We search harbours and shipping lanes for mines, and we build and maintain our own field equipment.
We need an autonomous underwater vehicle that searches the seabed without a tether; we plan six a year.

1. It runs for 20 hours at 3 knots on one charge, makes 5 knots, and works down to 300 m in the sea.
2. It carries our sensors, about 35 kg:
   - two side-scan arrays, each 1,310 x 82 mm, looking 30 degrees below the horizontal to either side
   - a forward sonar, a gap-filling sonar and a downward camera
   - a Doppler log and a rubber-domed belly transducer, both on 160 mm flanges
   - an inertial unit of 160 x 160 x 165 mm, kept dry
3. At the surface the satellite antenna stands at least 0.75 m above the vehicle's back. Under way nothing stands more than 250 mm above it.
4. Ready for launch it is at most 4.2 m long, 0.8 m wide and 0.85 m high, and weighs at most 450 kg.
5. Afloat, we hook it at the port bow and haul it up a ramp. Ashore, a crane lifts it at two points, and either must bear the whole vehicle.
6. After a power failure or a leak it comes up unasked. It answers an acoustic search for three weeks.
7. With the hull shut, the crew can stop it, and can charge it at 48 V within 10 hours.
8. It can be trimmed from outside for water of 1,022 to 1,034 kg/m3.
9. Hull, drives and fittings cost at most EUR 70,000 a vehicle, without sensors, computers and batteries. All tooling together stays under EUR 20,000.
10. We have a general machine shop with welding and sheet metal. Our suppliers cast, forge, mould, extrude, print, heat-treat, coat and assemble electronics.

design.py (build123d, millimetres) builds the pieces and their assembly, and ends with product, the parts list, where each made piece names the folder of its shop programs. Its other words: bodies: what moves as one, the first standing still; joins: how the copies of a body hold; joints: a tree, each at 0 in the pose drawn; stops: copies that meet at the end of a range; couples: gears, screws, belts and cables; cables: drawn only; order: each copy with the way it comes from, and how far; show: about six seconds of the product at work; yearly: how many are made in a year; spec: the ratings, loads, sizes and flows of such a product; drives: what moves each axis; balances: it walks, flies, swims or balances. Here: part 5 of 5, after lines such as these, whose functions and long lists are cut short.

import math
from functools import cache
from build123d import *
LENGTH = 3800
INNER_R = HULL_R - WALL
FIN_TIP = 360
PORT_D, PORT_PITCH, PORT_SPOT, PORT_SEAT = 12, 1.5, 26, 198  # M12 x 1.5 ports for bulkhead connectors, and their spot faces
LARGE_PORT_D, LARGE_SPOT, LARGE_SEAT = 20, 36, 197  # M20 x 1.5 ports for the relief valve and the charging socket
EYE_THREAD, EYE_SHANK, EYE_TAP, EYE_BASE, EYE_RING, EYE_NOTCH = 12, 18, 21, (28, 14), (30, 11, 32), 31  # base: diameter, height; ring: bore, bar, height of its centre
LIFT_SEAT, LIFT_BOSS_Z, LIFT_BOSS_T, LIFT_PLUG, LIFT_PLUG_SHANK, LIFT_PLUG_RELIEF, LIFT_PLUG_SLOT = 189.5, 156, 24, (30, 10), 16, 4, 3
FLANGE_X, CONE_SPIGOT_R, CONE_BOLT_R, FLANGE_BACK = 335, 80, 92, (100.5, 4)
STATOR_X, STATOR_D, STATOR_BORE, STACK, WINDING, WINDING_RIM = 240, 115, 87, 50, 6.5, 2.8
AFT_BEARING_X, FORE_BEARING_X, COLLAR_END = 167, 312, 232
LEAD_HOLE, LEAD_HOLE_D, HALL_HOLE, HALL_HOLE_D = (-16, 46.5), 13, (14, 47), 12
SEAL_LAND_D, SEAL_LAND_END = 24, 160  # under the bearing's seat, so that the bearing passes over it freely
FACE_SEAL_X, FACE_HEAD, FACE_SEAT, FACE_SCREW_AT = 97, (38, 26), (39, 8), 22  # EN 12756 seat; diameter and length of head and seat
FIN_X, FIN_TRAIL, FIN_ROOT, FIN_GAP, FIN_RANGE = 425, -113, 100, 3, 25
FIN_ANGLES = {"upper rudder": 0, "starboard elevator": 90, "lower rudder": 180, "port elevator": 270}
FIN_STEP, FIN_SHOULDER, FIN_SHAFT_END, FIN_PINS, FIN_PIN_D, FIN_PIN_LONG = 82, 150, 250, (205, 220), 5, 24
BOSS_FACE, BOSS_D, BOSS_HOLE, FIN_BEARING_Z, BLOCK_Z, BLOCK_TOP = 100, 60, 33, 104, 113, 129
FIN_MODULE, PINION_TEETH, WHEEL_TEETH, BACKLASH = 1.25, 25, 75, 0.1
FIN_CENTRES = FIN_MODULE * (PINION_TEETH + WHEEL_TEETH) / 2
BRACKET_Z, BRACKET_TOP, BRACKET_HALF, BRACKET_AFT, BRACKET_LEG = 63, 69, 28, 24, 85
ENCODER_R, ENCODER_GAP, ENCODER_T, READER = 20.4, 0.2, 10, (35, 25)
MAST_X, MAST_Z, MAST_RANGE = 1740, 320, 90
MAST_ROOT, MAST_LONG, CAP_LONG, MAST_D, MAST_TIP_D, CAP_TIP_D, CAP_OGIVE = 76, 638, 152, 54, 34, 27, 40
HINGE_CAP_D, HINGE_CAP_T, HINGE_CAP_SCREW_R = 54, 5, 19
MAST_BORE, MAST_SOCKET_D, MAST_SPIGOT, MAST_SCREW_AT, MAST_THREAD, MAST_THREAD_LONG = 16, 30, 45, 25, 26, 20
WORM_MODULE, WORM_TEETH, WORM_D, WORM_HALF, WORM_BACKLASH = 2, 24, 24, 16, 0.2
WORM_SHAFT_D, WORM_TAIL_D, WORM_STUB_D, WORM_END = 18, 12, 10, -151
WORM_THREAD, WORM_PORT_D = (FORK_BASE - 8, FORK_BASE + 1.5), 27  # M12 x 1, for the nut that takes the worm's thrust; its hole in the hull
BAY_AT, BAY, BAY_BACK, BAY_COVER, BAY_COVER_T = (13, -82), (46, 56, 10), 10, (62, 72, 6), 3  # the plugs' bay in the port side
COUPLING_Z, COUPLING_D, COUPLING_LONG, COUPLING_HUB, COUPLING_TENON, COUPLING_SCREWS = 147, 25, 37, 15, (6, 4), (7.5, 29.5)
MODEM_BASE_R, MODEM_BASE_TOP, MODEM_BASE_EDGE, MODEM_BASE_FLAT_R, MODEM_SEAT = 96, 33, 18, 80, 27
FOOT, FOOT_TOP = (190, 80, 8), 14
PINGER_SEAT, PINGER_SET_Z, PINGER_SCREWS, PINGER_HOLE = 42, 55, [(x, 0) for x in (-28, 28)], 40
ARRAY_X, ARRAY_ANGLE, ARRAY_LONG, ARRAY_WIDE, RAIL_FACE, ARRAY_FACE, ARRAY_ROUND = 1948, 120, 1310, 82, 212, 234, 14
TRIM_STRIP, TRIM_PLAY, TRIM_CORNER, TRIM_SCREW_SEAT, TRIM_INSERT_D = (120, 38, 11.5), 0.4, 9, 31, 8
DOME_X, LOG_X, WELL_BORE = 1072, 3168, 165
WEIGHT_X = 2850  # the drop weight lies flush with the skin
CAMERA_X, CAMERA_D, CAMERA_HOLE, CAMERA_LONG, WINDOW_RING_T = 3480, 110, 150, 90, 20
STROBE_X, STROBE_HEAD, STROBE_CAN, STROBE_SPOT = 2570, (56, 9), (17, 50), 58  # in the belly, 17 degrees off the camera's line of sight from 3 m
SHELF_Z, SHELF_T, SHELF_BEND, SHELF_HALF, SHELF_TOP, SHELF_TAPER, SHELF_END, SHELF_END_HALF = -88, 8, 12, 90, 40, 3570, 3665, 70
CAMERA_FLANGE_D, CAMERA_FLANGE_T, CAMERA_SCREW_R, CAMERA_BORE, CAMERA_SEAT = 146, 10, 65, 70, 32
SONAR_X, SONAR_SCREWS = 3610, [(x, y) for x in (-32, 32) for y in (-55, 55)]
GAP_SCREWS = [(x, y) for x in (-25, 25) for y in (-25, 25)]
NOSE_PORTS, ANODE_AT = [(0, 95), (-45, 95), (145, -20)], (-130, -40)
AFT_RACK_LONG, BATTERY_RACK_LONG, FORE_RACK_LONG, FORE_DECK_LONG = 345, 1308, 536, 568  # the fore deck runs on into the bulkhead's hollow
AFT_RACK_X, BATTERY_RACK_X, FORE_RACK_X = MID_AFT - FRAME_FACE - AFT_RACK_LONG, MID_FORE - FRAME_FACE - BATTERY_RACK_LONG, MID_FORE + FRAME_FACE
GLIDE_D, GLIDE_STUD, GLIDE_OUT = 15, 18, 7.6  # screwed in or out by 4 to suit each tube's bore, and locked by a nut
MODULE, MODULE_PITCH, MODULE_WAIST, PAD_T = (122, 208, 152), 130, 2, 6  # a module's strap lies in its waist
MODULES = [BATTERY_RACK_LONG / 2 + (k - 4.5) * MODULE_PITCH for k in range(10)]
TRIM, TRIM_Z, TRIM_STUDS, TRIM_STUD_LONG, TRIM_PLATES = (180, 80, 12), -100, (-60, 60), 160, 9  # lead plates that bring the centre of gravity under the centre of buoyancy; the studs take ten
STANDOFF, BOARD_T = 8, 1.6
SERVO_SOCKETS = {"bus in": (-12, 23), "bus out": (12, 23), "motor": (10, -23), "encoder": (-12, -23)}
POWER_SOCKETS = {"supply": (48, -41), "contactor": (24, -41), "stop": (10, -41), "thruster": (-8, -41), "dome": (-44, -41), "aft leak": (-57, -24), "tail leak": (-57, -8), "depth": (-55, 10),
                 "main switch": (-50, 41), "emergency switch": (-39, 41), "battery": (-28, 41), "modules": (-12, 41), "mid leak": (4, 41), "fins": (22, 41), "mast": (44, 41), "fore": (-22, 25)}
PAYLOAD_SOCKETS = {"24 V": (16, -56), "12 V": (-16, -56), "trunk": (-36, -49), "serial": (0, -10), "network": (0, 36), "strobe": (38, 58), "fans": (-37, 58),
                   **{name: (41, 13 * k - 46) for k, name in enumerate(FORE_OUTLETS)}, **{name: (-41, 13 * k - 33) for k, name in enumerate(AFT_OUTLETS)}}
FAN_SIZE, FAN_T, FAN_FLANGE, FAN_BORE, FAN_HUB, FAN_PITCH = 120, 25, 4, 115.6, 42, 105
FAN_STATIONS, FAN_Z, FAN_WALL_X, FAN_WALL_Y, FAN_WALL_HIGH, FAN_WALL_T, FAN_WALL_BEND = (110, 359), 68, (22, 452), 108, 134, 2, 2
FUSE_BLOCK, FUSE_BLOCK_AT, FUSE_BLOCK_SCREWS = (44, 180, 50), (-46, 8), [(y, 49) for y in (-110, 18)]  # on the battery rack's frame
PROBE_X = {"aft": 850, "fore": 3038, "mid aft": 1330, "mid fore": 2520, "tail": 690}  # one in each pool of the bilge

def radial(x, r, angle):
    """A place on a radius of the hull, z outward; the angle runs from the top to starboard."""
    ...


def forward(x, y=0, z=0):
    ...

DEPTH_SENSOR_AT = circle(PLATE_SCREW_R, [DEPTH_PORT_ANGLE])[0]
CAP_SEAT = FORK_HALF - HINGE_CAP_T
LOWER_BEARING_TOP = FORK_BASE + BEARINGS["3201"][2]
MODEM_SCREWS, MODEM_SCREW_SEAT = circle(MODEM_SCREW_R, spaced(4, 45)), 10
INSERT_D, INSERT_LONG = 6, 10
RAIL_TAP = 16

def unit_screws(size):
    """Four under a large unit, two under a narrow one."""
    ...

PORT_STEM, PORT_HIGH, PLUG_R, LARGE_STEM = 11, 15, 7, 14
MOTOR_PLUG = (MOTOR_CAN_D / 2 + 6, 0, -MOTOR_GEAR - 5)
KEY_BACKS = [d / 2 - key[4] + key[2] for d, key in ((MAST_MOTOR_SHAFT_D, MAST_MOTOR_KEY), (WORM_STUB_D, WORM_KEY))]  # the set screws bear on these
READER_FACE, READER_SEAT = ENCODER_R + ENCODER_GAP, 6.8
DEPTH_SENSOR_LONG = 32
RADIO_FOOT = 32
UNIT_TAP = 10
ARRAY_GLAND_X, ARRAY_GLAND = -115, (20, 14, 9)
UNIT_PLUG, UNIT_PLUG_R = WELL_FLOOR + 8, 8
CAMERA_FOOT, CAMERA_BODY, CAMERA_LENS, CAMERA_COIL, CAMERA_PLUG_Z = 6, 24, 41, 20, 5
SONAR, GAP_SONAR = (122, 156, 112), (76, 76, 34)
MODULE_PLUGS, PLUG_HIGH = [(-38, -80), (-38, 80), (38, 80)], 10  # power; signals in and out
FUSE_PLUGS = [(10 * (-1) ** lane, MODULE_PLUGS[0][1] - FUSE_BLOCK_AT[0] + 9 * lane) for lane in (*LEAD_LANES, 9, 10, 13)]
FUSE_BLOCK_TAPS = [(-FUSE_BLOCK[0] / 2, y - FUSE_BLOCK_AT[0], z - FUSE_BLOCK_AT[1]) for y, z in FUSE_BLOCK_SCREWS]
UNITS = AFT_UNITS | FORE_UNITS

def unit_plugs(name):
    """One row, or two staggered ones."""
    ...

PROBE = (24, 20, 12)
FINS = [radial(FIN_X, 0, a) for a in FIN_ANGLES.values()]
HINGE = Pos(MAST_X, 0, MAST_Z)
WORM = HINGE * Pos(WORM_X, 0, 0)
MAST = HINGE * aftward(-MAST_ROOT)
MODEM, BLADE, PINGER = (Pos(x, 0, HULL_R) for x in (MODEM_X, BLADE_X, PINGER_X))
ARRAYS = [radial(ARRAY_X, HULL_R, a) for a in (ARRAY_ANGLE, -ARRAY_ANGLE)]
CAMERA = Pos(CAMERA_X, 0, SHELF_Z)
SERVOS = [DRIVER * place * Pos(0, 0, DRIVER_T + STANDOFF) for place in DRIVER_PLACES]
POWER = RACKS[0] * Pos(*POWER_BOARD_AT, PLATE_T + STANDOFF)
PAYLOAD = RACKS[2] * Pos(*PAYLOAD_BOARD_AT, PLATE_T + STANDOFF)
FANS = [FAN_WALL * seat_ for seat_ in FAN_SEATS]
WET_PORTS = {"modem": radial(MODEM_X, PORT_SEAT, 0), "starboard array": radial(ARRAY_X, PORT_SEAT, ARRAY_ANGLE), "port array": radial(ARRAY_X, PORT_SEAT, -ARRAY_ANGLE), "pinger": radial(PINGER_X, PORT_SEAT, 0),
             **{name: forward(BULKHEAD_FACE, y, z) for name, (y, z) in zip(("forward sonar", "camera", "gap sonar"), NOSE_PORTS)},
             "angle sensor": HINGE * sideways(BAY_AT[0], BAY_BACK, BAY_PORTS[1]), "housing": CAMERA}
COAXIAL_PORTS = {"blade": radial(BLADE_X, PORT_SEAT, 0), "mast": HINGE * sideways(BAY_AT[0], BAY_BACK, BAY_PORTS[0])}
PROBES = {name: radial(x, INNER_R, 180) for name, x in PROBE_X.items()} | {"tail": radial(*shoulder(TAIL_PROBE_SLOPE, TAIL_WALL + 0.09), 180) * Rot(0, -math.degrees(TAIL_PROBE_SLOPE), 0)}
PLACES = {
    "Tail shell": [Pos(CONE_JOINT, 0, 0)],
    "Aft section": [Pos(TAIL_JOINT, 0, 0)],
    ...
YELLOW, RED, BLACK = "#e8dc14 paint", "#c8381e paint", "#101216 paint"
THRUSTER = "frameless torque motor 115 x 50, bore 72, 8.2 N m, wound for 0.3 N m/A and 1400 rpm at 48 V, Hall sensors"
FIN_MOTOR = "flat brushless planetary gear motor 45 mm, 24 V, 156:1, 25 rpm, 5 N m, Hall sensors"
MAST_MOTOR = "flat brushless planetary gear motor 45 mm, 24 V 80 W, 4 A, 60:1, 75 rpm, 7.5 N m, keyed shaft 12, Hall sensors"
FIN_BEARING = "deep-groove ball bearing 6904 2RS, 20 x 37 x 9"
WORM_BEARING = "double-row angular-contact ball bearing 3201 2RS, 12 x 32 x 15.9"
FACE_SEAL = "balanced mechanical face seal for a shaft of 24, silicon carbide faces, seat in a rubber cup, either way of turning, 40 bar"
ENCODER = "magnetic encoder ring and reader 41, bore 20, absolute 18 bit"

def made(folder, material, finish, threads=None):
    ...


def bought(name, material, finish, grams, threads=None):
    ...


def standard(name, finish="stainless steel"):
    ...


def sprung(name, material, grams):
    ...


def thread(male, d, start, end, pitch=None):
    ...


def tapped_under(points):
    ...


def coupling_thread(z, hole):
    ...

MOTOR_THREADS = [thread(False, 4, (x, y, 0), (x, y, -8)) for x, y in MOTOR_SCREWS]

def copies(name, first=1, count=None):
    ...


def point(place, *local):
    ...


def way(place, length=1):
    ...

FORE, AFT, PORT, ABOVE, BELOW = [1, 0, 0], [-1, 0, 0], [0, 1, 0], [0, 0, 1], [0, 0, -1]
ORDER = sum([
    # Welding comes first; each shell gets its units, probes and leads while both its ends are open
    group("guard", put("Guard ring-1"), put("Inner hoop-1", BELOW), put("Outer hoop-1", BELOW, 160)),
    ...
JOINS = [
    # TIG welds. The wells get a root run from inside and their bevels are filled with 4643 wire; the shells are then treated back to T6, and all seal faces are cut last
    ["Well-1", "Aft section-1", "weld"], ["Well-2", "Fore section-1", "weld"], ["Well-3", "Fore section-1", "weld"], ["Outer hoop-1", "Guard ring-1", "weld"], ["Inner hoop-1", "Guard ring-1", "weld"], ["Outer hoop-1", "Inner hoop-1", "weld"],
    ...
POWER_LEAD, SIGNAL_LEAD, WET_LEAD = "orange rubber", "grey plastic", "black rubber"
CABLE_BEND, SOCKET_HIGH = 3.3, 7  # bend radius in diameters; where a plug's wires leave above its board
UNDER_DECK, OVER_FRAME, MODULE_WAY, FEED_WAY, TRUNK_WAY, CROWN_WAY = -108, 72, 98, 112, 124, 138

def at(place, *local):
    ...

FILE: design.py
def cable(d, finish, *bends, on_mast=0):
    """Straight from corner to corner, each corner rounded; its last points may ride on the mast."""
    points = [Vector(p) for p in bends]
    ways = [(b - a).normalized() for a, b in zip(points, points[1:])]
    through = [(points[0], ways[0])]
    for corner, into, out in zip(points[1:], ways, ways[1:]):
        reach = CABLE_BEND * d * math.tan(math.radians(into.get_angle(out)) / 2)
        through += [(corner - into * reach, into), (corner + out * reach, out)]
    through.append((points[-1], ways[-1]))
    bodies = ["hull"] * (len(through) - on_mast) + ["mast"] * on_mast
    return {"d": d, "finish": finish, "through": [[body, point(Pos(p)), [round(v, 3) for v in heading]] for body, (p, heading) in zip(bodies, through)]}


def rise(p, z):
    return Vector(p.X, p.Y, z)


def ahead(p, x):
    return Vector(x, p.Y, p.Z)


def arch(d, finish, start, end, z, *lane):
    """Between two upright plugs, at this height, by way of these places in plan."""
    return cable(d, finish, start, rise(start, z), *[(x, y, z) for x, y in lane], rise(end, z), end)


def lay(d, finish, start, z, *rest):
    """From an upright plug to this height, and on through these corners to its end."""
    return cable(d, finish, start, rise(start, z), *rest)


def round_deck(d, socket_, x, *rest):
    """From a board, round the deck's free end at this station, and back under the deck."""
    top = rise(socket_, socket_.Z + 4 * d)
    return cable(d, SIGNAL_LEAD, socket_, top, ahead(top, x), (x, top.Y, UNDER_DECK), *rest)


def plug(name, k, copy=1):
    return at(PLACES[name][copy - 1], *unit_plugs(name)[k], UNITS[name][0][2] + PLUG_HIGH)


def module_plug(k, number):
    return at(PLACES["Battery module"][k], *MODULE_PLUGS[number], MODULE[2] + PLUG_HIGH)


def fuse_plug(k):
    return at(PLACES["Fuse block"][0], *FUSE_PLUGS[k], FUSE_BLOCK[2] + PLUG_HIGH)


def servo_socket(k, name, above=0):
    return at(SERVOS[k], *SERVO_SOCKETS[name], BOARD_T + SOCKET_HIGH + above)


def power_socket(name):
    return at(POWER, *POWER_SOCKETS[name], BOARD_T + SOCKET_HIGH)


def payload_socket(name):
    return at(PAYLOAD, *PAYLOAD_SOCKETS[name], BOARD_T + SOCKET_HIGH)


def probe(name, offset=0, above=0):
    return at(PROBES[name], offset, 0, -PROBE[2] - above)


def wall_switch(name):
    return at(PLACES[name][0], 0, 0, -PROBE[2])


def wet(name, beyond=0):
    """The plug's end of a bulkhead connector."""
    return at((WET_PORTS | COAXIAL_PORTS)[name], 0, 0, PORT_HIGH + beyond)


def dry(name, beyond=0):
    """The end of its stem."""
    return wet(name, -PORT_HIGH - PORT_STEM - beyond)


def charging(offset, beyond=0):
    return at(PLACES["Charging socket"][0], offset, 0, -LARGE_STEM - beyond)


def at_hinge(*points):
    return [at(HINGE, *p) for p in points]


def fin_cables(k):
    motor, reader = at(PLACES["Fin motor"][k], *MOTOR_PLUG), at(FINS[k], 0, READER_FACE + READER[1] + 3, BRACKET_TOP + ENCODER_T / 2)
    side = Plane(FINS[k]).y_dir
    return [cable(d, SIGNAL_LEAD, start, start + side * out, ahead(start + side * out, servo_socket(k, name, 18).X), servo_socket(k, name, 18), servo_socket(k, name))
            for d, start, out, name in ((5, motor, 34, "motor"), (4, reader, 18, "encoder"))]


def array_cables(k, name, socket_):
    """Inside, up the wall and along the crown; outside, a loop in the rail's window that lets the array be held 300 off to plug it."""
    side, end = (-1) ** k, plug("Sonar transceiver", socket_)
    wall = [radial(ARRAY_X, INNER_R - inset, side * a).position for inset, a in ((10, 38), (6, 75))]
    loop = [(PLUG_R, 0), (40, 0), (80, -17), (140, -17), (140, 17), (-60, 17), (-90, 0), (ARRAY_GLAND_X, 0)]
    return [lay(5, SIGNAL_LEAD, end, CROWN_WAY, (ARRAY_X, end.Y, CROWN_WAY), *wall, dry(name, 22), dry(name)), cable(5, WET_LEAD, *[at(ARRAYS[k], x, y, 9) for x, y in loop])]


WINDING_END = STATOR_X + STACK + WINDING
PHASE_WAY, HALL_WAY, DEPTH_WAY = (-58, 56), (45, 45), (-88, 50)  # between the fin drives
MAST_MOTOR_PLUG = at(PLACES["Mast motor"][0], *MOTOR_PLUG)
AFT_TURN, FORE_TURN = AFT_RACK_X - 12, FORE_RACK_X + FORE_DECK_LONG + 18
FEED, SONAR_FEED, CHARGER = range(len(MODULES), len(FUSE_PLUGS))

# Rails
#   48 V: ten modules, each with its own lead (2 x 1.5 mm2) and 10 A fuse in the fuse block on their rack; the magnetic main switch enables them
#   Charging: the hull's socket -> 30 A fuse and blocking diode -> the modules, 25 A for 8 hours with the hull shut; its signal contacts reach the network switch
#   48 V, 50 A fuse (2 x 6 mm2, 38 A at most): distribution block -> 35 A, contactor, thruster drive (3 x 6 mm2, 28 A, 77 A peak); 15 A and 5 A, the two converters
#   48 V, 3 A fuse: sonar transceiver, which drives both flank arrays
#   24 V, 20 A: converter -> power board (13 A at most) and payload board (4.2 A)
#     Power board: 16 A relay -> 10 A, four fin boards of 1.5 A peak; 7 A, the mast's drive of 4.9 A peak. Ahead of the relay: 1 A, belly transducer; 2 A, the two coils and the emergency rail
#     Payload board, a fuse each: modem 3 A, forward sonar 2 A; gap sonar, Doppler log, inertial unit and the strobe, which the camera triggers, 1 A
#   12 V, 12 A: converter -> payload board (8.3 A), a fuse each: three computers 3 A, the two fans 1.5 A; camera, network switch, satellite unit and radio 1 A
#   Emergency, 18 V 1.1 Ah: its battery -> a magnetic switch of its own -> watchdog, depth sensor (0.5 A fuse), release magnet, the radio's beacon and the pinger (1 A fuse).
#     While the 24 V stand they feed this rail and trickle-charge the battery. The watchdog reads both sources; if either fails, it drops the weight on the other.
#     The pinger lies outside the hull and answers for 30 days more on its own cell
# Each servo board, like the mast's drive, works one gearmotor and reads its Hall sensors and its output encoder; all share one RS-485 pair with the thruster drive, the modules, the depth sensor and the first computer.
# The magnetic stop switch feeds the coils of relay and contactor, so that it cuts fins, mast and thruster. The watchdog reads the five leak probes and the pressure in the hull.
# Each cable holds all cores of its unit, out and back; the payload board passes the units' data on to the first computer and the network switch.
# Ties, the slack that lets a shell be plugged, and the turn of lead in the hollow under each unit on the back are not drawn
CABLES = [
    # Batteries and 48 V
    *[arch(7, POWER_LEAD, module_plug(k, 0), fuse_plug(k), MODULE_WAY, (module_plug(k, 0).X + 60, fuse_plug(k).Y)) for k in range(len(MODULES))],
    *[arch(3, SIGNAL_LEAD, module_plug(k, 2), module_plug(k + 1, 1), 88) for k in range(len(MODULES) - 1)],
    arch(3, SIGNAL_LEAD, module_plug(0, 1), power_socket("modules"), 88, (1200, 106), (910, 106)),
    lay(8, POWER_LEAD, fuse_plug(CHARGER), MODULE_WAY, rise(charging(-3, 50), MODULE_WAY), charging(-3, 50), charging(-3)),
    lay(4, SIGNAL_LEAD, plug("Network switch", 5), OVER_FRAME, (3100, 118, OVER_FRAME), (2600, 118, OVER_FRAME), charging(5, 30), charging(5)),
    arch(12, POWER_LEAD, fuse_plug(FEED), plug("Main fuse", 1), FEED_WAY, (2400, plug("Main fuse", 1).Y)),
    arch(6, POWER_LEAD, fuse_plug(SONAR_FEED), plug("Sonar transceiver", 2), 92),
    arch(10, POWER_LEAD, plug("Main fuse", 0), plug("Contactor", 0), 22),
    arch(10, POWER_LEAD, plug("Contactor", 1), plug("Thruster drive", 2), 22),
    arch(6, POWER_LEAD, plug("Main fuse", 2), plug("Converter 24 V", 0), -20),
    arch(6, POWER_LEAD, plug("Main fuse", 3), plug("Converter 12 V", 0), -20),
    # Thruster: phases, Hall sensors, commands
    lay(12, POWER_LEAD, plug("Thruster drive", 0), OVER_FRAME, (690, plug("Thruster drive", 0).Y, OVER_FRAME), (610, *PHASE_WAY), (393, *PHASE_WAY), (370, *LEAD_HOLE), (WINDING_END, *LEAD_HOLE)),
    lay(4, SIGNAL_LEAD, plug("Thruster drive", 1), OVER_FRAME, (700, plug("Thruster drive", 1).Y, OVER_FRAME), (610, *HALL_WAY), (372, *HALL_WAY), (362, *HALL_HOLE), (WINDING_END, *HALL_HOLE)),
    arch(4, SIGNAL_LEAD, plug("Thruster drive", 3), power_socket("thruster"), -20),
    # Power board
    arch(8, POWER_LEAD, plug("Converter 24 V", 1), power_socket("supply"), -14),
    arch(4, POWER_LEAD, plug("Beacon battery", 0), power_socket("battery"), -16, (1000, 112), (900, 112)),
    arch(4, SIGNAL_LEAD, plug("Contactor", 2), power_socket("contactor"), 4, (1090, -10)),
    arch(3, SIGNAL_LEAD, wall_switch("Main switch"), power_socket("main switch"), CROWN_WAY),
    arch(4, POWER_LEAD, wall_switch("Emergency battery switch"), power_socket("emergency switch"), CROWN_WAY),
    arch(3, SIGNAL_LEAD, wall_switch("Stop switch"), power_socket("stop"), CROWN_WAY),
    arch(5, SIGNAL_LEAD, power_socket("mast"), plug("Mast drive", 2), 4),
    round_deck(5, power_socket("dome"), AFT_TURN, (DOME_X - UNIT_PLUG_R, 0, UNDER_DECK)),
    # Leak probes; the mid section's two are in parallel
    lay(3, SIGNAL_LEAD, power_socket("tail leak"), OVER_FRAME, *[(PROBE_X["tail"], y, z) for y, z in ((125, OVER_FRAME), (125, -110), (75, -155))], probe("tail", above=14), probe("tail")),
    round_deck(3, power_socket("aft leak"), AFT_TURN, probe("aft", above=20), probe("aft")),
    lay(3, SIGNAL_LEAD, power_socket("mid leak"), 20, (935, 72, 20), (1040, 80, 20), (1110, 60, 20), *[(BATTERY_RACK_X - 5, 60, z) for z in (20, -130)], probe("mid aft", -5, 16), probe("mid aft", -5)),
    arch(3, SIGNAL_LEAD, probe("mid aft", 5), probe("mid fore"), -160),
    round_deck(3, payload_socket("leak"), FORE_TURN, rise(probe("fore"), UNDER_DECK), probe("fore")),
    # Fin drives and depth sensor
    lay(7, SIGNAL_LEAD, power_socket("fins"), MODULE_WAY, (880, 115, MODULE_WAY), (830, 115, MODULE_WAY), servo_socket(0, "bus in", 70), servo_socket(0, "bus in")),
    *[cable(7, SIGNAL_LEAD, servo_socket(k, "bus out"), servo_socket(k, "bus out", 32), servo_socket(k + 1, "bus in", 32), servo_socket(k + 1, "bus in")) for k in range(3)],
    *[lead for k in range(4) for lead in fin_cables(k)],

    lay(4, SIGNAL_LEAD, power_socket("depth"), 86, (650, -50, 86), (590, DEPTH_WAY[0], 86), (560, *DEPTH_WAY), (388, *DEPTH_WAY), (382, *DEPTH_SENSOR_AT), (FLANGE_X + DEPTH_SENSOR_LONG, *DEPTH_SENSOR_AT)),
    # Mast: motor, angle sensor, and the antenna's coaxial lead, which lies in a loose half turn round the wheel's boss
    lay(6, SIGNAL_LEAD, plug("Mast drive", 0), MAST_MOTOR_PLUG.Z, ahead(MAST_MOTOR_PLUG, 1400), MAST_MOTOR_PLUG),
    lay(2.5, SIGNAL_LEAD, plug("Mast drive", 1), 104, (MAST_X + BAY_AT[0], 39, 104), rise(dry("angle sensor", 8.5), 104), dry("angle sensor", 8.5), dry("angle sensor")),
    cable(2.5, WET_LEAD, wet("angle sensor"), wet("angle sensor", 15), *at_hinge((0, CAP_SEAT, -74), (0, CAP_SEAT, -42), (0, CAP_SEAT + 2, -HINGE_CAP_D / 2))),
    lay(3, SIGNAL_LEAD, plug("Satellite unit", 1), TRUNK_WAY, (3100, 14, TRUNK_WAY), (1850, 14, TRUNK_WAY), rise(dry("mast", 14), TRUNK_WAY), dry("mast", 14), dry("mast")),
    cable(2.5, WET_LEAD, wet("mast"), wet("mast", 10), *at_hinge((31, 35, -74), (31, 18, -72), (21, 18, -58), (24, 14, -22), (24, 14, 10), (10, 14, 24), (-10, 14, 24), (-30, 17.5, 8), (-53, 17, 0), (-62, 0, 0)),
          at(MAST, 0, 0, MAST_LONG + MAST_THREAD_LONG - 12), on_mast=7),
    # From the aft rack to the payload board
    arch(8, POWER_LEAD, plug("Converter 24 V", 2), payload_socket("24 V"), TRUNK_WAY, (1170, -62), (2720, -62), (2850, -120), (3212, -120)),
    arch(8, POWER_LEAD, plug("Converter 12 V", 1), payload_socket("12 V"), TRUNK_WAY, (1190, -52), (2725, -52), (2855, -110), (3182, -110)),
    arch(6, SIGNAL_LEAD, power_socket("fore"), payload_socket("trunk"), TRUNK_WAY, (1020, 79), (1200, -42), (2730, -42), (2850, -92)),
    # The units on the hull
    *array_cables(0, "starboard array", 0), *array_cables(1, "port array", 3),
    arch(5, SIGNAL_LEAD, dry("modem"), payload_socket("modem"), CROWN_WAY, (2350, -14), (3100, -14)),
    arch(5, SIGNAL_LEAD, dry("blade"), plug("Radio", 1), CROWN_WAY, (2850, 0)),
    arch(5, SIGNAL_LEAD, dry("pinger"), payload_socket("pinger"), 155),
    *[cable(5, WET_LEAD, wet(name), at(unit, 0, 0, z)) for name, unit, z in (("modem", MODEM, MODEM_SEAT), ("blade", BLADE, FOOT_TOP + RADIO_FOOT), ("pinger", PINGER, PINGER_SEAT))],
    round_deck(4, payload_socket("magnet"), FORE_TURN, (2950, payload_socket("magnet").Y, UNDER_DECK), (2890, 0, UNDER_DECK), (WEIGHT_X + UNIT_PLUG_R, 0, UNDER_DECK)),
    round_deck(5, payload_socket("log"), FORE_TURN, (3220, 0, UNDER_DECK), (LOG_X + UNIT_PLUG_R, 0, UNDER_DECK)),
    round_deck(5, payload_socket("strobe"), FORE_TURN, (2820, payload_socket("strobe").Y, UNDER_DECK), (2770, 0, UNDER_DECK), (STROBE_X, 0, UNDER_DECK), at(PLACES["Strobe"][0], 0, 0, -STROBE_CAN[1])),
    # Fore rack
    *[arch(5, POWER_LEAD, plug("Computer", 0, k), payload_socket(f"computer {k}"), OVER_FRAME) for k in (1, 2, 3)],
    *[arch(5, SIGNAL_LEAD, plug("Computer", 2, k), plug("Network switch", 4 - k), OVER_FRAME) for k in (1, 2, 3)],
    arch(7, SIGNAL_LEAD, plug("Computer", 1), payload_socket("serial"), 82, (3202, -43)),
    arch(5, SIGNAL_LEAD, plug("Computer", 1, 2), plug("Sonar transceiver", 1), FEED_WAY),
    arch(5, SIGNAL_LEAD, plug("Computer", 1, 3), plug("Radio", 2), OVER_FRAME),
    arch(5, SIGNAL_LEAD, plug("Inertial unit", 0), payload_socket("inertial"), 103, (3000, -24)),
    arch(6, SIGNAL_LEAD, plug("Network switch", 4), payload_socket("network"), 34),
    arch(4, POWER_LEAD, plug("Network switch", 0), payload_socket("switch"), 14),
    arch(5, SIGNAL_LEAD, plug("Satellite unit", 0), payload_socket("satellite"), 2, (3258, 20)),
    arch(5, POWER_LEAD, plug("Radio", 0), payload_socket("radio"), 24),
    *[arch(3, POWER_LEAD, at(fan, 0, -FAN_SIZE / 2, 2), payload_socket("fans") + (dx, 0, 0), z, (3150, FAN_WALL_Y + 2)) for fan, dx, z in zip(FANS, (2.5, -2.5), (60, 54))],
    # Nose: forward sonar, camera, gap sonar
    lay(5, SIGNAL_LEAD, payload_socket("forward sonar"), NOSE_PORTS[0][1], dry("forward sonar", 40), dry("forward sonar")),
    lay(5, SIGNAL_LEAD, payload_socket("camera"), NOSE_PORTS[1][1], dry("camera", 85), dry("camera")),
    lay(5, SIGNAL_LEAD, payload_socket("gap sonar"), NOSE_PORTS[2][1], (3310, 30, NOSE_PORTS[2][1]), dry("gap sonar", 54), dry("gap sonar")),
    cable(5, WET_LEAD, wet("forward sonar"), wet("forward sonar", 30), *[at(PLACES["Forward sonar"][0], x, 0, SONAR[2] - 20) for x in (-100, -59)]),
    # A bight lets the camera's housing be plugged 200 under the dome, and a turn of lead lets the camera be plugged outside the housing's mouth
    cable(5, WET_LEAD, wet("camera"), wet("camera", 130), (CAMERA_X + 40, -115, 20), (CAMERA_X - 60, -115, 20), (CAMERA_X - 60, -40, -10), wet("housing", 63), wet("housing")),
    cable(3, SIGNAL_LEAD, dry("housing"), *[at(CAMERA, CAMERA_COIL * u, CAMERA_COIL * v, CAMERA_PLUG_Z - CAMERA_SEAT + w) for u, v, w in ((0, 0, 5), (1, 0, 5), (1, 1, 5), (-1, 1, 3), (-1, -1, 0), (0, -1, 0))]),
    cable(5, WET_LEAD, wet("gap sonar"), wet("gap sonar", 30), (3520, 125, -70), (SONAR_X, 105, SHELF_Z - 12), (SONAR_X, GAP_SONAR[1] / 2 + 8, SHELF_Z - 12)),
]

FIN_RATIO = WHEEL_TEETH / PINION_TEETH
NUMBERED_FINS = list(enumerate(FIN_ANGLES, 1))

product = {
    "name": "Autonomous underwater mine-search vehicle",
    "yearly": 6,
    "pieces": {
        "Tail shell": made("tail_shell", "aluminium A356", YELLOW),
        "Aft section": made("aft_section", "aluminium 6061-T6", YELLOW),
        "Mid section": made("mid_section", "aluminium 6061-T6", YELLOW),
        "Fore section": made("fore_section", "aluminium 6061-T6", YELLOW),
        "Joint ring": made("joint_ring", "aluminium 6061-T6", "anodised aluminium", [thread(False, EYE_THREAD, (0, 0, LIFT_SEAT), (0, 0, LIFT_SEAT - EYE_TAP))]),
        "Lift plug": made("lift_plug", "acetal (POM)", "#e8dc14 plastic", [thread(True, EYE_THREAD, (0, 0, -LIFT_PLUG_RELIEF), (0, 0, -LIFT_PLUG_SHANK))]),
        "Bulkhead": made("bulkhead", "aluminium 6061-T6", YELLOW),
        "Nose dome": made("nose_dome", "HDPE", "#101216 plastic"),
        "Thruster cone": made("thruster_cone", "aluminium 6061-T6", YELLOW),
        "Rotor hub": made("rotor_hub", "aluminium 6061-T6", "aluminium"),
        "Propeller shaft": made("propeller_shaft", "stainless steel 316", "stainless steel"),
        "End plate": made("end_plate", "aluminium 6061-T6", "anodised aluminium"),
        "Seal carrier": made("seal_carrier", "aluminium 6061-T6", BLACK),
        "Shroud": made("shroud", "PA12", "#101216 plastic"),
        "Propeller": made("propeller", "PA12", "#1c2024 plastic"),
        "Fin": made("fin", "PA12", RED),
        "Fin shaft": made("fin_shaft", "titanium grade 2", "titanium"),
        "Seal block": made("seal_block", "aluminium 6061-T6", "anodised aluminium"),
        "Drive hub": made("drive_hub", "aluminium 6061-T6", "anodised aluminium"),
        "Fin wheel": made("fin_wheel", "brass C360", "brass"),
        "Motor bracket": made("motor_bracket", "aluminium 6061-T6", "anodised aluminium"),
        "Fin pinion": made("fin_pinion", "brass C360", "brass"),
        "Driver plate": made("driver_plate", "aluminium 5052-H32", "aluminium"),
        "Servo board": made("servo_board", "FR4", "green"),
        "Power board": made("power_board", "FR4", "green"),
        "Payload board": made("payload_board", "FR4", "green"),
        "Mast bracket": made("mast_bracket", "aluminium 6061-T6", "#a4aca8 paint"),
        "Bay cover": made("bay_cover", "aluminium 5052-H32", "#a4aca8 paint"),
        "Seal spacer": made("seal_spacer", "aluminium 6061-T6", "anodised aluminium"),
        "Lower seal spacer": made("lower_seal_spacer", "aluminium 6061-T6", "anodised aluminium"),
        "Motor mount": made("motor_mount", "aluminium 6061-T6", "anodised aluminium"),
        "Worm shaft": made("worm_shaft", "stainless steel 316", "stainless steel", [thread(True, WORM_TAIL_D, (0, 0, WORM_THREAD[0]), (0, 0, WORM_THREAD[1]), 1)]),
        "Worm wheel": made("worm_wheel", "bronze CuAl10", "bronze"),
        "Mast yoke": made("mast_yoke", "aluminium 6061-T6", RED),
        "Hinge shaft": made("hinge_shaft", "stainless steel 316", "stainless steel"),
        "Hinge cap": made("hinge_cap", "acetal (POM)", "#40120e plastic"),
        "Mast": made("mast", "acetal (POM)", "#c8381e plastic", [thread(True, MAST_THREAD, (0, 0, MAST_LONG + 3), (0, 0, MAST_LONG + MAST_THREAD_LONG), PORT_PITCH)]),
        "Antenna cap": made("antenna_cap", "acetal (POM)", "#c8381e plastic", [thread(False, MAST_THREAD, (0, 0, 0), (0, 0, MAST_THREAD_LONG + 2), PORT_PITCH)]),
        "Modem base": made("modem_base", "aluminium 6061-T6", BLACK),
        "Blade foot": made("blade_foot", "aluminium 6061-T6", "#c4d0cc paint"),
        "Blade": made("blade", "PA12", "#8c948c paint"),
        "Pinger base": made("pinger_base", "aluminium 6061-T6", BLACK),
        "Array rail": made("array_rail", "aluminium 6061-T6", BLACK),
        "Well": made("well", "aluminium 6061-T6", YELLOW),
        "Drop weight": made("drop_weight", "mild steel S235", YELLOW),
        "Guard ring": made("guard_ring", "stainless steel 316", "stainless steel"),
        "Outer hoop": made("outer_hoop", "stainless steel 316", "stainless steel"),
        "Inner hoop": made("inner_hoop", "stainless steel 316", "stainless steel"),
        "Nose shelf": made("nose_shelf", "aluminium 5052-H32", BLACK),
        "Camera housing": made("camera_housing", "aluminium 6061-T6", BLACK),
        "Window ring": made("window_ring", "aluminium 6061-T6", BLACK),
        "Rack frame": made("rack_frame", "aluminium 5052-H32", "aluminium"),
        "Aft rail": made("aft_rail", "aluminium 6061-T6", "aluminium"),
        "Battery rail": made("battery_rail", "aluminium 6061-T6", "aluminium"),
        "Fore rail": made("fore_rail", "aluminium 6061-T6", "aluminium"),
        "Aft deck": made("aft_deck", "aluminium 5052-H32", "aluminium"),
        "Battery deck": made("battery_deck", "aluminium 5052-H32", "aluminium"),
        "Fore deck": made("fore_deck", "aluminium 5052-H32", "aluminium"),
        "Fan wall": made("fan_wall", "aluminium 5052-H32", "aluminium"),
        "Battery pad": made("battery_pad", "foam", "black rubber"),
        "Battery strap": made("battery_strap", "aluminium 5052-H32", "aluminium"),
        "Hull O-ring": {"bought": "ORING 370x5.33", "material": "rubber NBR", "finish": "black rubber"},
        "Joint screw": standard("ISO10642 M6x20", YELLOW),
        "Nose screw": standard("ISO10642 M6x20", BLACK),
        "Wet connector": bought("low-profile wet-mate bulkhead connector M12 x 1.5 with O-ring and plug, 600 m", "stainless steel 316", "stainless steel", 28, [thread(True, PORT_D, (0, 0, 0), (0, 0, -PORT_STEM), PORT_PITCH)]),
        "Coaxial connector": bought("coaxial wet-mate bulkhead connector M12 x 1.5, 50 ohm to 3 GHz, with O-ring and plug, 600 m", "stainless steel 316", "stainless steel", 28, [thread(True, PORT_D, (0, 0, 0), (0, 0, -PORT_STEM), PORT_PITCH)]),
        "Vent plug": bought("vacuum test and bleed valve M12 x 1.5 with O-ring and sealing plug, 600 m", "stainless steel 316", "stainless steel", 18, [thread(True, PORT_D, (0, 0, 0), (0, 0, -PORT_STEM), PORT_PITCH)]),
        "Relief valve": bought("pressure relief valve M20 x 1.5 with O-ring, bore 13, opens at 0.35 bar, 600 m", "stainless steel 316", "stainless steel", 85, [thread(True, LARGE_PORT_D, (0, 0, 0), (0, 0, -LARGE_STEM), PORT_PITCH)]),
        "Charging socket": bought("wet-mate bulkhead socket M20 x 1.5, 2 x 30 A and 6 signal contacts, with O-ring and sealing cap, 600 m", "stainless steel 316", "stainless steel", 110, [thread(True, LARGE_PORT_D, (0, 0, 0), (0, 0, -LARGE_STEM), PORT_PITCH)]),
        "Recovery eye": bought("swivel eye bolt M12 x 18, 500 kg in any direction at a safety factor of 4, stainless", "stainless steel 316", "stainless steel", 170, [thread(True, EYE_THREAD, (0, 0, 0), (0, 0, -EYE_SHANK))]),
        "Strobe": bought("through-hull LED strobe M20 x 1.5 with two O-rings, 100 degree beam, trigger input, 24 V 10 W, 600 m", "stainless steel 316", "stainless steel", 190, [thread(True, LARGE_PORT_D, (0, 0, 0), (0, 0, -LARGE_STEM), PORT_PITCH)]),
        "Hull anode": bought("zinc bar anode 100 x 26 x 12", "zinc", "zinc", 190),
        "Hull anode screw": standard("ISO4762 M5x12"),
        "Anode": bought("zinc disc anode 50 x 18", "zinc", "zinc", 245),
        "Anode screw": standard("ISO4762 M8x30"),
        "Cone O-ring": {"bought": "ORING 196.4x3.53", "material": "rubber NBR", "finish": "black rubber"},
        "Cone screw": standard("ISO4762 M6x35"),
        "Stator": bought(THRUSTER, "laminated silicon steel", "steel", 1097),
        "Windings": bought(THRUSTER, "copper, potted", "copper", 375),
        "Rotor": bought(THRUSTER, "steel ring with neodymium magnets", "nickel", 683),
        "Rotor key": bought("parallel key DIN6885 A 8 x 7 x 40, steel C45", "steel C45", "bright steel", 17),
        "Thruster bearing outer": {"bought": "BEARING 6205"},
        "Thruster bearing inner": {"bought": "BEARING 6205"},
        "Thruster clip": sprung("shaft circlip DIN 471 25 x 1.2, groove 23.9 x 1.3", "spring steel", 2),
        "End plate screw": standard("ISO4762 M5x25"),
        "Depth sensor": bought("pressure transmitter 40 bar, M10 x 1 with O-ring, 9 to 30 V, RS-485", "stainless steel 316", "stainless steel", 55, [thread(True, 10, (0, 0, 0), (0, 0, -9), 1)]),
        "Carrier O-ring": {"bought": "ORING 47.3x2.62", "material": "rubber NBR", "finish": "black rubber"},
        "Carrier screw": standard("ISO4762 M5x16"),
        "Propeller seal": bought("rotary shaft seal 24 x 32 x 7, pressure type, 35 bar, FKM", "rubber FKM", "black rubber", 5),
        "Face seal seat": bought(FACE_SEAL, "silicon carbide", "dark grey ceramic", 17),
        "Face seal head": bought(FACE_SEAL, "stainless steel 316", "stainless steel", 90, [thread(False, 4, (FACE_HEAD[0] / 2, 0, FACE_SCREW_AT), (SEAL_LAND_D / 2, 0, FACE_SCREW_AT))]),
        "Face seal screw": standard("ISO4026 M4x6"),
        "Oil plug": bought("sealing cap screw M4 x 8 with an O-ring under its head", "stainless steel 316", BLACK, 1.8, [thread(True, 4, (0, 0, 0), (0, 0, -8))]),
        "Dowel": standard("ISO2338 4x12"),
        "Bore clip": sprung("bore circlip DIN 472 42 x 1.75, groove 44.5 x 1.85, stainless", "stainless spring steel 301", 5.4),
        "Shroud screw": bought("socket cap screw M5 x 25 with a thread lock patch to DIN 267-28", "stainless steel 316", BLACK, 4.8, [thread(True, 5, (0, 0, 0), (0, 0, -25))]),
        "Propeller key": bought("parallel key DIN6885 A 6 x 6 x 36, stainless", "stainless steel 316", "stainless steel", 10),
        "Propeller washer": standard("ISO7089 M16", BLACK),
        "Propeller nut": standard("ISO7040 M16", BLACK),
        "Fin pin": sprung("slotted spring pin ISO 13337 5 x 24, light duty, stainless", "stainless spring steel 301", 1.2),
        "Block O-ring": {"bought": "ORING 35.5x2.5", "material": "rubber NBR", "finish": "black rubber"},
        "Shaft O-ring": {"bought": "ORING 21.5x2.5", "material": "rubber NBR", "finish": "black rubber"},
        "Fin bearing outer": bought(FIN_BEARING, "bearing steel 100Cr6", "steel", 24),
        "Fin bearing inner": bought(FIN_BEARING, "bearing steel 100Cr6", "steel", 13),
        "Fin clip": sprung("shaft circlip DIN 471 20 x 1.2, groove 19 x 1.3", "spring steel", 1.3),
        "Hub screw": standard("ISO4762 M5x20"),
        "Hub bearing outer": {"bought": "BEARING 6004"},
        "Hub bearing inner": {"bought": "BEARING 6004"},
        "Wheel screw": standard("ISO4026 M4x6"),
        "Encoder ring": bought(ENCODER, "mild steel S235", "black magnetic rim on steel", 72),
        "Encoder reader": bought(ENCODER, "zinc die casting", "zinc", 32),
        "Reader screw": standard("ISO4762 M3x12"),
        "Bracket screw": standard("ISO4762 M5x40"),
        "Fin motor": bought(FIN_MOTOR, "steel and aluminium", "black steel", 440, MOTOR_THREADS),
        "Fin motor shaft": bought(FIN_MOTOR, "steel C45", "steel", 13),
        "Fin motor screw": standard("ISO10642 M4x12"),
        "Set screw": standard("ISO4026 M4x8"),
        "Driver plate screw": standard("ISO4762 M5x14"),
        "Standoff": bought("male-female hexagon standoff M3 x 8 + 6, 5.5 across flats, brass", "brass", "brass", 1.8, [thread(True, 3, (0, 0, -0.75), (0, 0, -6)), thread(False, 3, (0, 0, STANDOFF), (0, 0, 2))]),
        "Board screw": standard("ISO4762 M3x6"),
        "Bracket O-ring": bought("O-ring 107.6 x 2.62, NBR, as it lies in its groove", "rubber NBR", "black rubber", 2.3),
        "Mast bolt": standard("ISO4762 M6x65"),
        "Mast motor": bought(MAST_MOTOR, "steel and aluminium", "black steel", 520, MOTOR_THREADS),
        "Mast motor shaft": bought(MAST_MOTOR, "steel C45", "steel", 26),
        "Mast motor screw": standard("ISO4762 M4x12"),
        "Coupling": bought("Oldham coupling 25: keyed steel hub, bore 12, with bronze disc, 10 N m, 0.8 mm offset", "steel and bronze", "bright steel", 62, coupling_thread(COUPLING_SCREWS[0], 2 * KEY_BACKS[0])),
        "Coupling hub": bought("Oldham coupling 25: keyed steel hub, bore 10", "steel C45", "bright steel", 50, coupling_thread(COUPLING_SCREWS[1], 2 * KEY_BACKS[1])),
        "Coupling screw": standard("ISO4026 M4x6"),
        "Worm bush": bought("flanged plain bush 18 x 20 x 12, flange 26, plastic, for use under water", "acetal (POM) with solid lubricant", "dark grey plastic", 1.4),
        "Worm seal": bought("rotary shaft seal 18 x 28 x 7, pressure type, 35 bar, FKM", "rubber FKM", "black rubber", 5),
        "Lower worm seal": bought("rotary shaft seal 18 x 30 x 7, pressure type, 35 bar, FKM", "rubber FKM", "black rubber", 6),
        "Worm clip": sprung("bore circlip DIN 472 30 x 1.2, groove 31.4 x 1.3, stainless", "stainless spring steel 301", 2),
        "Lower worm clip": sprung("bore circlip DIN 472 32 x 1.2, groove 33.7 x 1.3, stainless", "stainless spring steel 301", 2.2),
        "Worm key": bought("parallel key DIN6885 A 3 x 3 x 14, steel C45", "steel C45", "bright steel", 1),
        "Lower worm bearing outer": bought(WORM_BEARING, "bearing steel 100Cr6", "steel", 39),
        "Lower worm bearing inner": bought(WORM_BEARING, "bearing steel 100Cr6", "steel", 19),
        "Worm nut": standard("ISO4035 M12x1"),
        "Shear pin": bought("grooved pin DIN 1473 4 x 50, naval brass, drawn over its ridges", "brass", "brass", 5.3),
        "Yoke screw": standard("ISO4026 M4x12"),
        "Hinge magnet": bought("samarium-cobalt disc magnet 6 x 3, magnetised across", "samarium-cobalt", "nickel", 0.7),
        "Hinge bush": bought("flanged plain bush 16 x 18 x 12, flange 24, plastic, for use under water", "acetal (POM) with solid lubricant", "dark grey plastic", 1.2),
        "Angle sensor": bought("potted magnetic angle sensor 54 x 5, 5 V, absolute 12 bit, 600 m", "epoxy", "#40120e plastic", 20),
        "Hinge cap screw": standard("ISO10642 M4x12", BLACK),
        "Mast stop": bought("rest button 10 x 18 with M4 stud, stainless", "stainless steel 316", "stainless steel", 12, [thread(True, 4, (0, 0, 0), (0, 0, -6))]),
        "Bay screw": standard("ISO10642 M4x10"),
        "Yoke anode": bought("zinc button anode 24 x 12", "zinc", "zinc", 32),
        "Yoke anode screw": standard("ISO4762 M5x12"),
        "Mast screw": standard("ISO10642 M5x16", RED),
        "Mast antenna": bought("potted helical antenna for satellite fix and link, 19 x 70, 600 m", "epoxy", "grey plastic", 35),
        "Antenna potting": bought("two-part polyurethane potting resin for use under water, 4 ml", "polyurethane resin", "amber plastic", 4),
        "Modem": bought("acoustic modem 18 to 34 kHz, 24 V 40 W, 600 m", "ceramic in polyurethane", "black rubber", 2400, tapped_under(MODEM_SCREWS)),
        "Modem screw": standard("ISO4762 M5x25"),
        "Modem base screw": standard("ISO4762 M5x20", BLACK),
        "Radio antenna": bought("potted UHF and wireless network antenna, 600 m", "epoxy", "dark grey plastic", 200),
        "Blade insert": standard("INSERT M5x10"),
        "Blade screw": standard("ISO4762 M5x16"),
        "Pinger": bought("acoustic positioning transponder and locator 80 mm, 15 to 28 V 10 W, with its own cell for 30 days of listening, 600 m", "ceramic in polyurethane", "#b8bc78 plastic", 450),
        "Pinger base screw": standard("ISO4762 M5x30"),
        "Pinger screw": standard("ISO4026 M5x10"),
        "Flank array": bought("side-scan sonar array 1310 mm, 100 and 400 kHz, 600 m, ordered with its eight outer holes slotted 5.5 x 6.5", "ceramic in polyurethane", "#202226 rubber", 7000),
        "Array rail screw": standard("ISO4762 M5x12"),
        "Trim insert": bought("key-locking thread insert M5 in M8, 10 long, stainless", "stainless steel 316", "stainless steel", 2.3,
                              [thread(True, TRIM_INSERT_D, (0, 0, 0), (0, 0, -INSERT_LONG)), thread(False, 5, (0, 0, 0), (0, 0, -INSERT_LONG))]),
        "Trim strip": bought("lead trim strip 120 x 38 x 11.5 with a bushed hole, plastic-coated", "lead", "dark grey plastic", 550),
        "Trim screw": standard("ISO4762 M5x40", BLACK),
        "Array screw": standard("ISO4762 M5x30", BLACK),
        "Inner well O-ring": {"bought": "ORING 47.3x2.62", "material": "rubber NBR", "finish": "black rubber"},
        "Outer well O-ring": {"bought": "ORING 67.5x2.62", "material": "rubber NBR", "finish": "black rubber"},
        "Belly dome": bought("downward acoustic transducer with dome, 24 V 10 W, 600 m", "ceramic in polyurethane", "black rubber", 2100),
        "Release magnet": bought("electro-permanent release magnet 80 mm, 16 to 24 V 15 W, 900 N, potted", "stainless steel 316", "stainless steel", 2500),
        "Doppler log": bought("Doppler velocity log 600 kHz, four beams, 24 V 6 W, 600 m", "ceramic in polyurethane", "#28384c plastic", 1700),
        "Well screw": standard("ISO4762 M5x18"),
        "Guard screw": standard("ISO4762 M5x22"),
        "Shelf screw": standard("ISO4762 M8x20"),
        "Forward sonar": bought("forward-looking multibeam sonar 450 kHz, 24 V 25 W, 600 m", "aluminium and polyurethane", "black plastic", 4600, tapped_under(SONAR_SCREWS)),
        "Sonar screw": standard("ISO4762 M5x16"),
        "Gap sonar": bought("downward gap-filling sonar 900 kHz, 24 V 8 W, 600 m", "ceramic in polyurethane", "black plastic", 500, [thread(False, 5, (x, y, 0), (x, y, -UNIT_TAP)) for x, y in GAP_SCREWS]),
        "Gap sonar screw": standard("ISO10642 M5x16"),
        "Camera": bought("camera 5 megapixels with strobe trigger output, 12 V 4 W", "aluminium and glass", "black plastic", 140),
        "Camera screw": standard("ISO4762 M3x12"),
        "Window O-ring": {"bought": "ORING 77.5x2.62", "material": "rubber NBR", "finish": "black rubber"},
        "Window": bought("borosilicate window 90 x 25", "glass", "clear", 355),
        "Window screw": standard("ISO4762 M4x20"),
        "Housing screw": standard("ISO4762 M5x18"),
        "Frame screw": standard("ISO4762 M5x14"),
        "Guide pin": bought("tapered locating pin 10 x 24 with collar and M6 female thread, stainless", "stainless steel 316", "stainless steel", 17, [thread(False, 6, (0, 0, 0), (0, 0, RAIL_TAP))]),
        "Rail screw": standard("ISO10642 M6x20"),
        "Fuse block": bought("two-pole battery fuse block, 80 V: ten inlets of 10 A, outlets of 50 and 3 A, charging inlet of 30 A with blocking diode", "PA6 case with brass inserts", "#b03020 plastic", 550,
                             [thread(False, 5, (x, y, z), (x + UNIT_TAP, y, z)) for x, y, z in FUSE_BLOCK_TAPS]),
        "Fuse block screw": standard("ISO4762 M5x14"),
        "Glide": bought("domed nylon glide 15 on a steel stud M6 x 18", "PA6 and steel", "white plastic", 5, [thread(True, 6, (0, 0, 0), (0, 0, -GLIDE_STUD))]),
        "Glide nut": standard("ISO4035 M6"),
        "Deck screw": standard("ISO4762 M6x16"),
        "Fan wall screw": standard("ISO4762 M6x20"),
        "Fan": bought("axial fan 120 x 120 x 25, 12 V 3.6 W, 135 m3/h", "pbt, glass-filled", "black plastic", 172),
        "Fan screw": standard("ISO4762 M4x12"),
        "Fan nut": standard("ISO10511 M4"),
        "Battery module": bought("lithium-ion battery module 48 V 20 Ah with protection board (trips at 15 A) and thermistor", "cells in an aluminium case", "#2a5aa0 plastic", 8000),
        "Strap screw": standard("ISO4762 M6x20"),
        "Trim weight": bought("lead trim plate 180 x 80 x 12", "lead", "dark grey paint", 1900),
        "Trim stud": standard(f"ROD M10x{TRIM_STUD_LONG}"),
        "Trim washer": standard("ISO7089 M10"),
        "Trim nut": standard("ISO7040 M10"),
        "Thruster drive": bought("three-phase servo drive 48 V, 40 A, 80 A peak, with Hall inputs", "aluminium case", "dark grey paint", 650, tapped_under(unit_screws(UNITS["Thruster drive"][0]))),
        "Mast drive": bought("three-phase positioning drive 24 V, 5 A, 15 A peak, with Hall and SSI inputs, RS-485", "aluminium case", "dark grey paint", 150, tapped_under(unit_screws(UNITS["Mast drive"][0]))),
        "Converter 24 V": bought("DC converter 48 V to 24 V, 500 W", "aluminium case", "black paint", 450, tapped_under(unit_screws(UNITS["Converter 24 V"][0]))),
        "Converter 12 V": bought("DC converter 48 V to 12 V, 150 W", "aluminium case", "black paint", 400, tapped_under(unit_screws(UNITS["Converter 12 V"][0]))),
        "Main fuse": bought("two-pole distribution block with main fuse 50 A and branch fuses 35, 15 and 5 A, 80 V", "PA6 case with brass inserts", "#b03020 plastic", 120, tapped_under(unit_screws(UNITS["Main fuse"][0]))),
        "Contactor": bought("sealed two-pole contactor 100 A, coil 24 V 2 W", "PA6 case with brass inserts", "black plastic", 380, tapped_under(unit_screws(UNITS["Contactor"][0]))),
        "Beacon battery": bought("nickel-metal hydride emergency battery 18 V 1.1 Ah for standby charge, with resettable fuse", "PA6 case with brass inserts", "#d08018 plastic", 380, tapped_under(unit_screws(UNITS["Beacon battery"][0]))),
        "Sonar transceiver": bought("side-scan sonar transceiver, two channels, 48 V 40 W", "aluminium case", "grey paint", 4200, tapped_under(unit_screws(UNITS["Sonar transceiver"][0]))),
        "Inertial unit": bought("fibre-optic inertial navigation unit, 24 V 12 W", "aluminium case", "#d8d8d0 paint", 5500, tapped_under(unit_screws(UNITS["Inertial unit"][0]))),
        "Computer": bought("fanless computer with data storage, 12 V 25 W", "aluminium case", "dark grey paint", 2200, tapped_under(unit_screws(UNITS["Computer"][0]))),
        "Network switch": bought("network switch, eight ports, 12 V 4 W", "aluminium case", "#305080 paint", 300, tapped_under(unit_screws(UNITS["Network switch"][0]))),
        "Satellite unit": bought("satellite navigation receiver and satellite modem for one shared antenna, 12 V 3 W", "aluminium case", "grey paint", 200, tapped_under(unit_screws(UNITS["Satellite unit"][0]))),
        "Radio": bought("UHF and wireless network radio, 12 V 6 W, with recovery beacon on a supply of its own", "aluminium case", "grey paint", 220, tapped_under(unit_screws(UNITS["Radio"][0]))),
        "Unit screw": standard("ISO4762 M5x14"),
        "Leak probe": bought("leak probe, two electrodes, 5 V", "epoxy", "white plastic", 16),
        "Stop switch": bought("latching magnetic reed switch 100 V 0.5 A, potted", "epoxy", "red plastic", 16),
        "Main switch": bought("latching magnetic reed switch 100 V 2 A, potted", "epoxy", "red plastic", 16),
        "Emergency battery switch": bought("latching magnetic reed switch 100 V 2 A, potted", "epoxy", "red plastic", 16),
    },
    "bodies": {
        "hull": ["Mid section-1"],
        "propeller": ["Propeller shaft-1", "Rotor-1", "Rotor hub-1", "Rotor key-1", *copies("Thruster bearing inner"), *copies("Thruster clip"), "Face seal head-1", "Face seal screw-1",
                      "Propeller key-1", "Propeller-1", "Propeller washer-1", "Propeller nut-1"],
        **{fin: [*[f"{name}-{k}" for name in ("Fin", "Fin shaft", "Fin bearing inner", "Fin clip", "Fin wheel", "Wheel screw", "Hub bearing inner", "Encoder ring")], *copies("Fin pin", 2 * k - 1, 2)] for k, fin in NUMBERED_FINS},
        **{f"{fin} pinion": [f"{name}-{k}" for name in ("Fin pinion", "Fin motor shaft", "Set screw")] for k, fin in NUMBERED_FINS},
        "mast": ["Mast yoke-1", "Worm wheel-1", "Shear pin-1", "Yoke screw-1", "Hinge shaft-1", "Hinge magnet-1", "Mast-1", *copies("Mast screw"), "Mast antenna-1", "Antenna potting-1", "Antenna cap-1", "Yoke anode-1", "Yoke anode screw-1"],
        "mast worm": ["Worm shaft-1", "Lower worm bearing inner-1", "Worm nut-1", "Coupling-1", "Coupling hub-1", "Worm key-1", *copies("Coupling screw"), "Mast motor shaft-1"],
    },
    "joins": JOINS,
    "joints": [
        {"name": "propeller", "type": "hinge", "on": "hull", "moves": "propeller", "at": point(forward(FORE_BEARING_X)), "axis": FORE},
        *[{"name": fin, "type": "hinge", "on": "hull", "moves": fin, "at": point(FINS[k - 1], 0, 0, FIN_BEARING_Z), "axis": way(FINS[k - 1]), "range": [-FIN_RANGE, FIN_RANGE]} for k, fin in NUMBERED_FINS],
        *[{"name": f"{fin} pinion", "type": "hinge", "on": "hull", "moves": f"{fin} pinion", "at": point(FINS[k - 1], FIN_CENTRES, 0, BRACKET_TOP), "axis": way(FINS[k - 1])} for k, fin in NUMBERED_FINS],
        {"name": "mast", "type": "hinge", "on": "hull", "moves": "mast", "at": point(HINGE), "axis": PORT, "range": [0, MAST_RANGE]},
        {"name": "mast worm", "type": "hinge", "on": "hull", "moves": "mast worm", "at": point(WORM, 0, 0, LOWER_BEARING_TOP), "axis": ABOVE},
    ],
    "stops": [{"joint": "mast", "at": 0, "between": ["Mast yoke-1", "Mast stop-1"]}],
    "couples": [
        *[{"follows": f"{fin} pinion", "drive": fin, "ratio": -FIN_RATIO, "between": [f"Fin pinion-{k}", f"Fin wheel-{k}"]} for k, fin in NUMBERED_FINS],
        {"follows": "mast worm", "drive": "mast", "ratio": -WORM_TEETH, "between": ["Worm shaft-1", "Worm wheel-1"]},
    ],
    # Fins: 5 N m x 3 x 0.95, 25 rpm / 3. Propeller: direct, 1100 rpm.
    # Mast: 7.5 N m x 24 x 0.2 for the worm, which runs in the sea at a friction of 0.3, x 0.8 for its bush and seals; 75 rpm / 24. Water at 3 knots puts 18.5 N m on it.
    # The drivers hold the current to these peaks: 1.5 A for a fin, 4.9 A for the mast. Even a freshly greased worm then gives under 90 N m, which the shear pin bears.
    # To spare the pin, the mast is laid onto its stops at half that current.
    "drives": [
        {"joint": "propeller", "by": ["Stator-1", "Rotor-1"], "rated": 8.2, "peak": 23, "speed": 6600},
        *[{"joint": fin, "by": [f"Fin motor-{k}", f"Fin motor shaft-{k}"], "rated": 14, "peak": 21, "speed": 50} for k, fin in NUMBERED_FINS],
        {"joint": "mast", "by": ["Mast motor-1", "Mast motor shaft-1"], "rated": 28, "peak": 35, "speed": 18.75},
    ],
    "balances": True,  # it swims; ashore it lies in a cradle, which is no part of it
    "cables": CABLES,
    "order": ORDER,
    "show": [
        {"move": {"propeller": 540, "starboard elevator": 22, "port elevator": -22}, "seconds": 1, "steady": True},
        {"move": {"propeller": 1080, "starboard elevator": -22, "port elevator": 22, "upper rudder": 22, "lower rudder": -22}, "seconds": 1, "steady": True},
        {"move": {"propeller": 1620, "starboard elevator": 0, "port elevator": 0, "upper rudder": -22, "lower rudder": 22, "mast": MAST_RANGE / 5}, "seconds": 1, "steady": True},
        {"move": {"propeller": 2520, "upper rudder": 0, "lower rudder": 0, "mast": MAST_RANGE}, "seconds": 4, "steady": True},
    ],
    "spec": {"size": [LENGTH, 2 * FIN_TIP, None], "grams": 400000, "volts": 48, "watts": 440, "run_hours": 20, "ip": 68,
             "loads": [{"on": "Propeller-1", "newtons": 500, "way": FORE}, {"on": "Fin-1", "newtons": 170, "way": PORT, "at": point(FINS[0], 0, 0, FIN_SHAFT_END)}]},
}
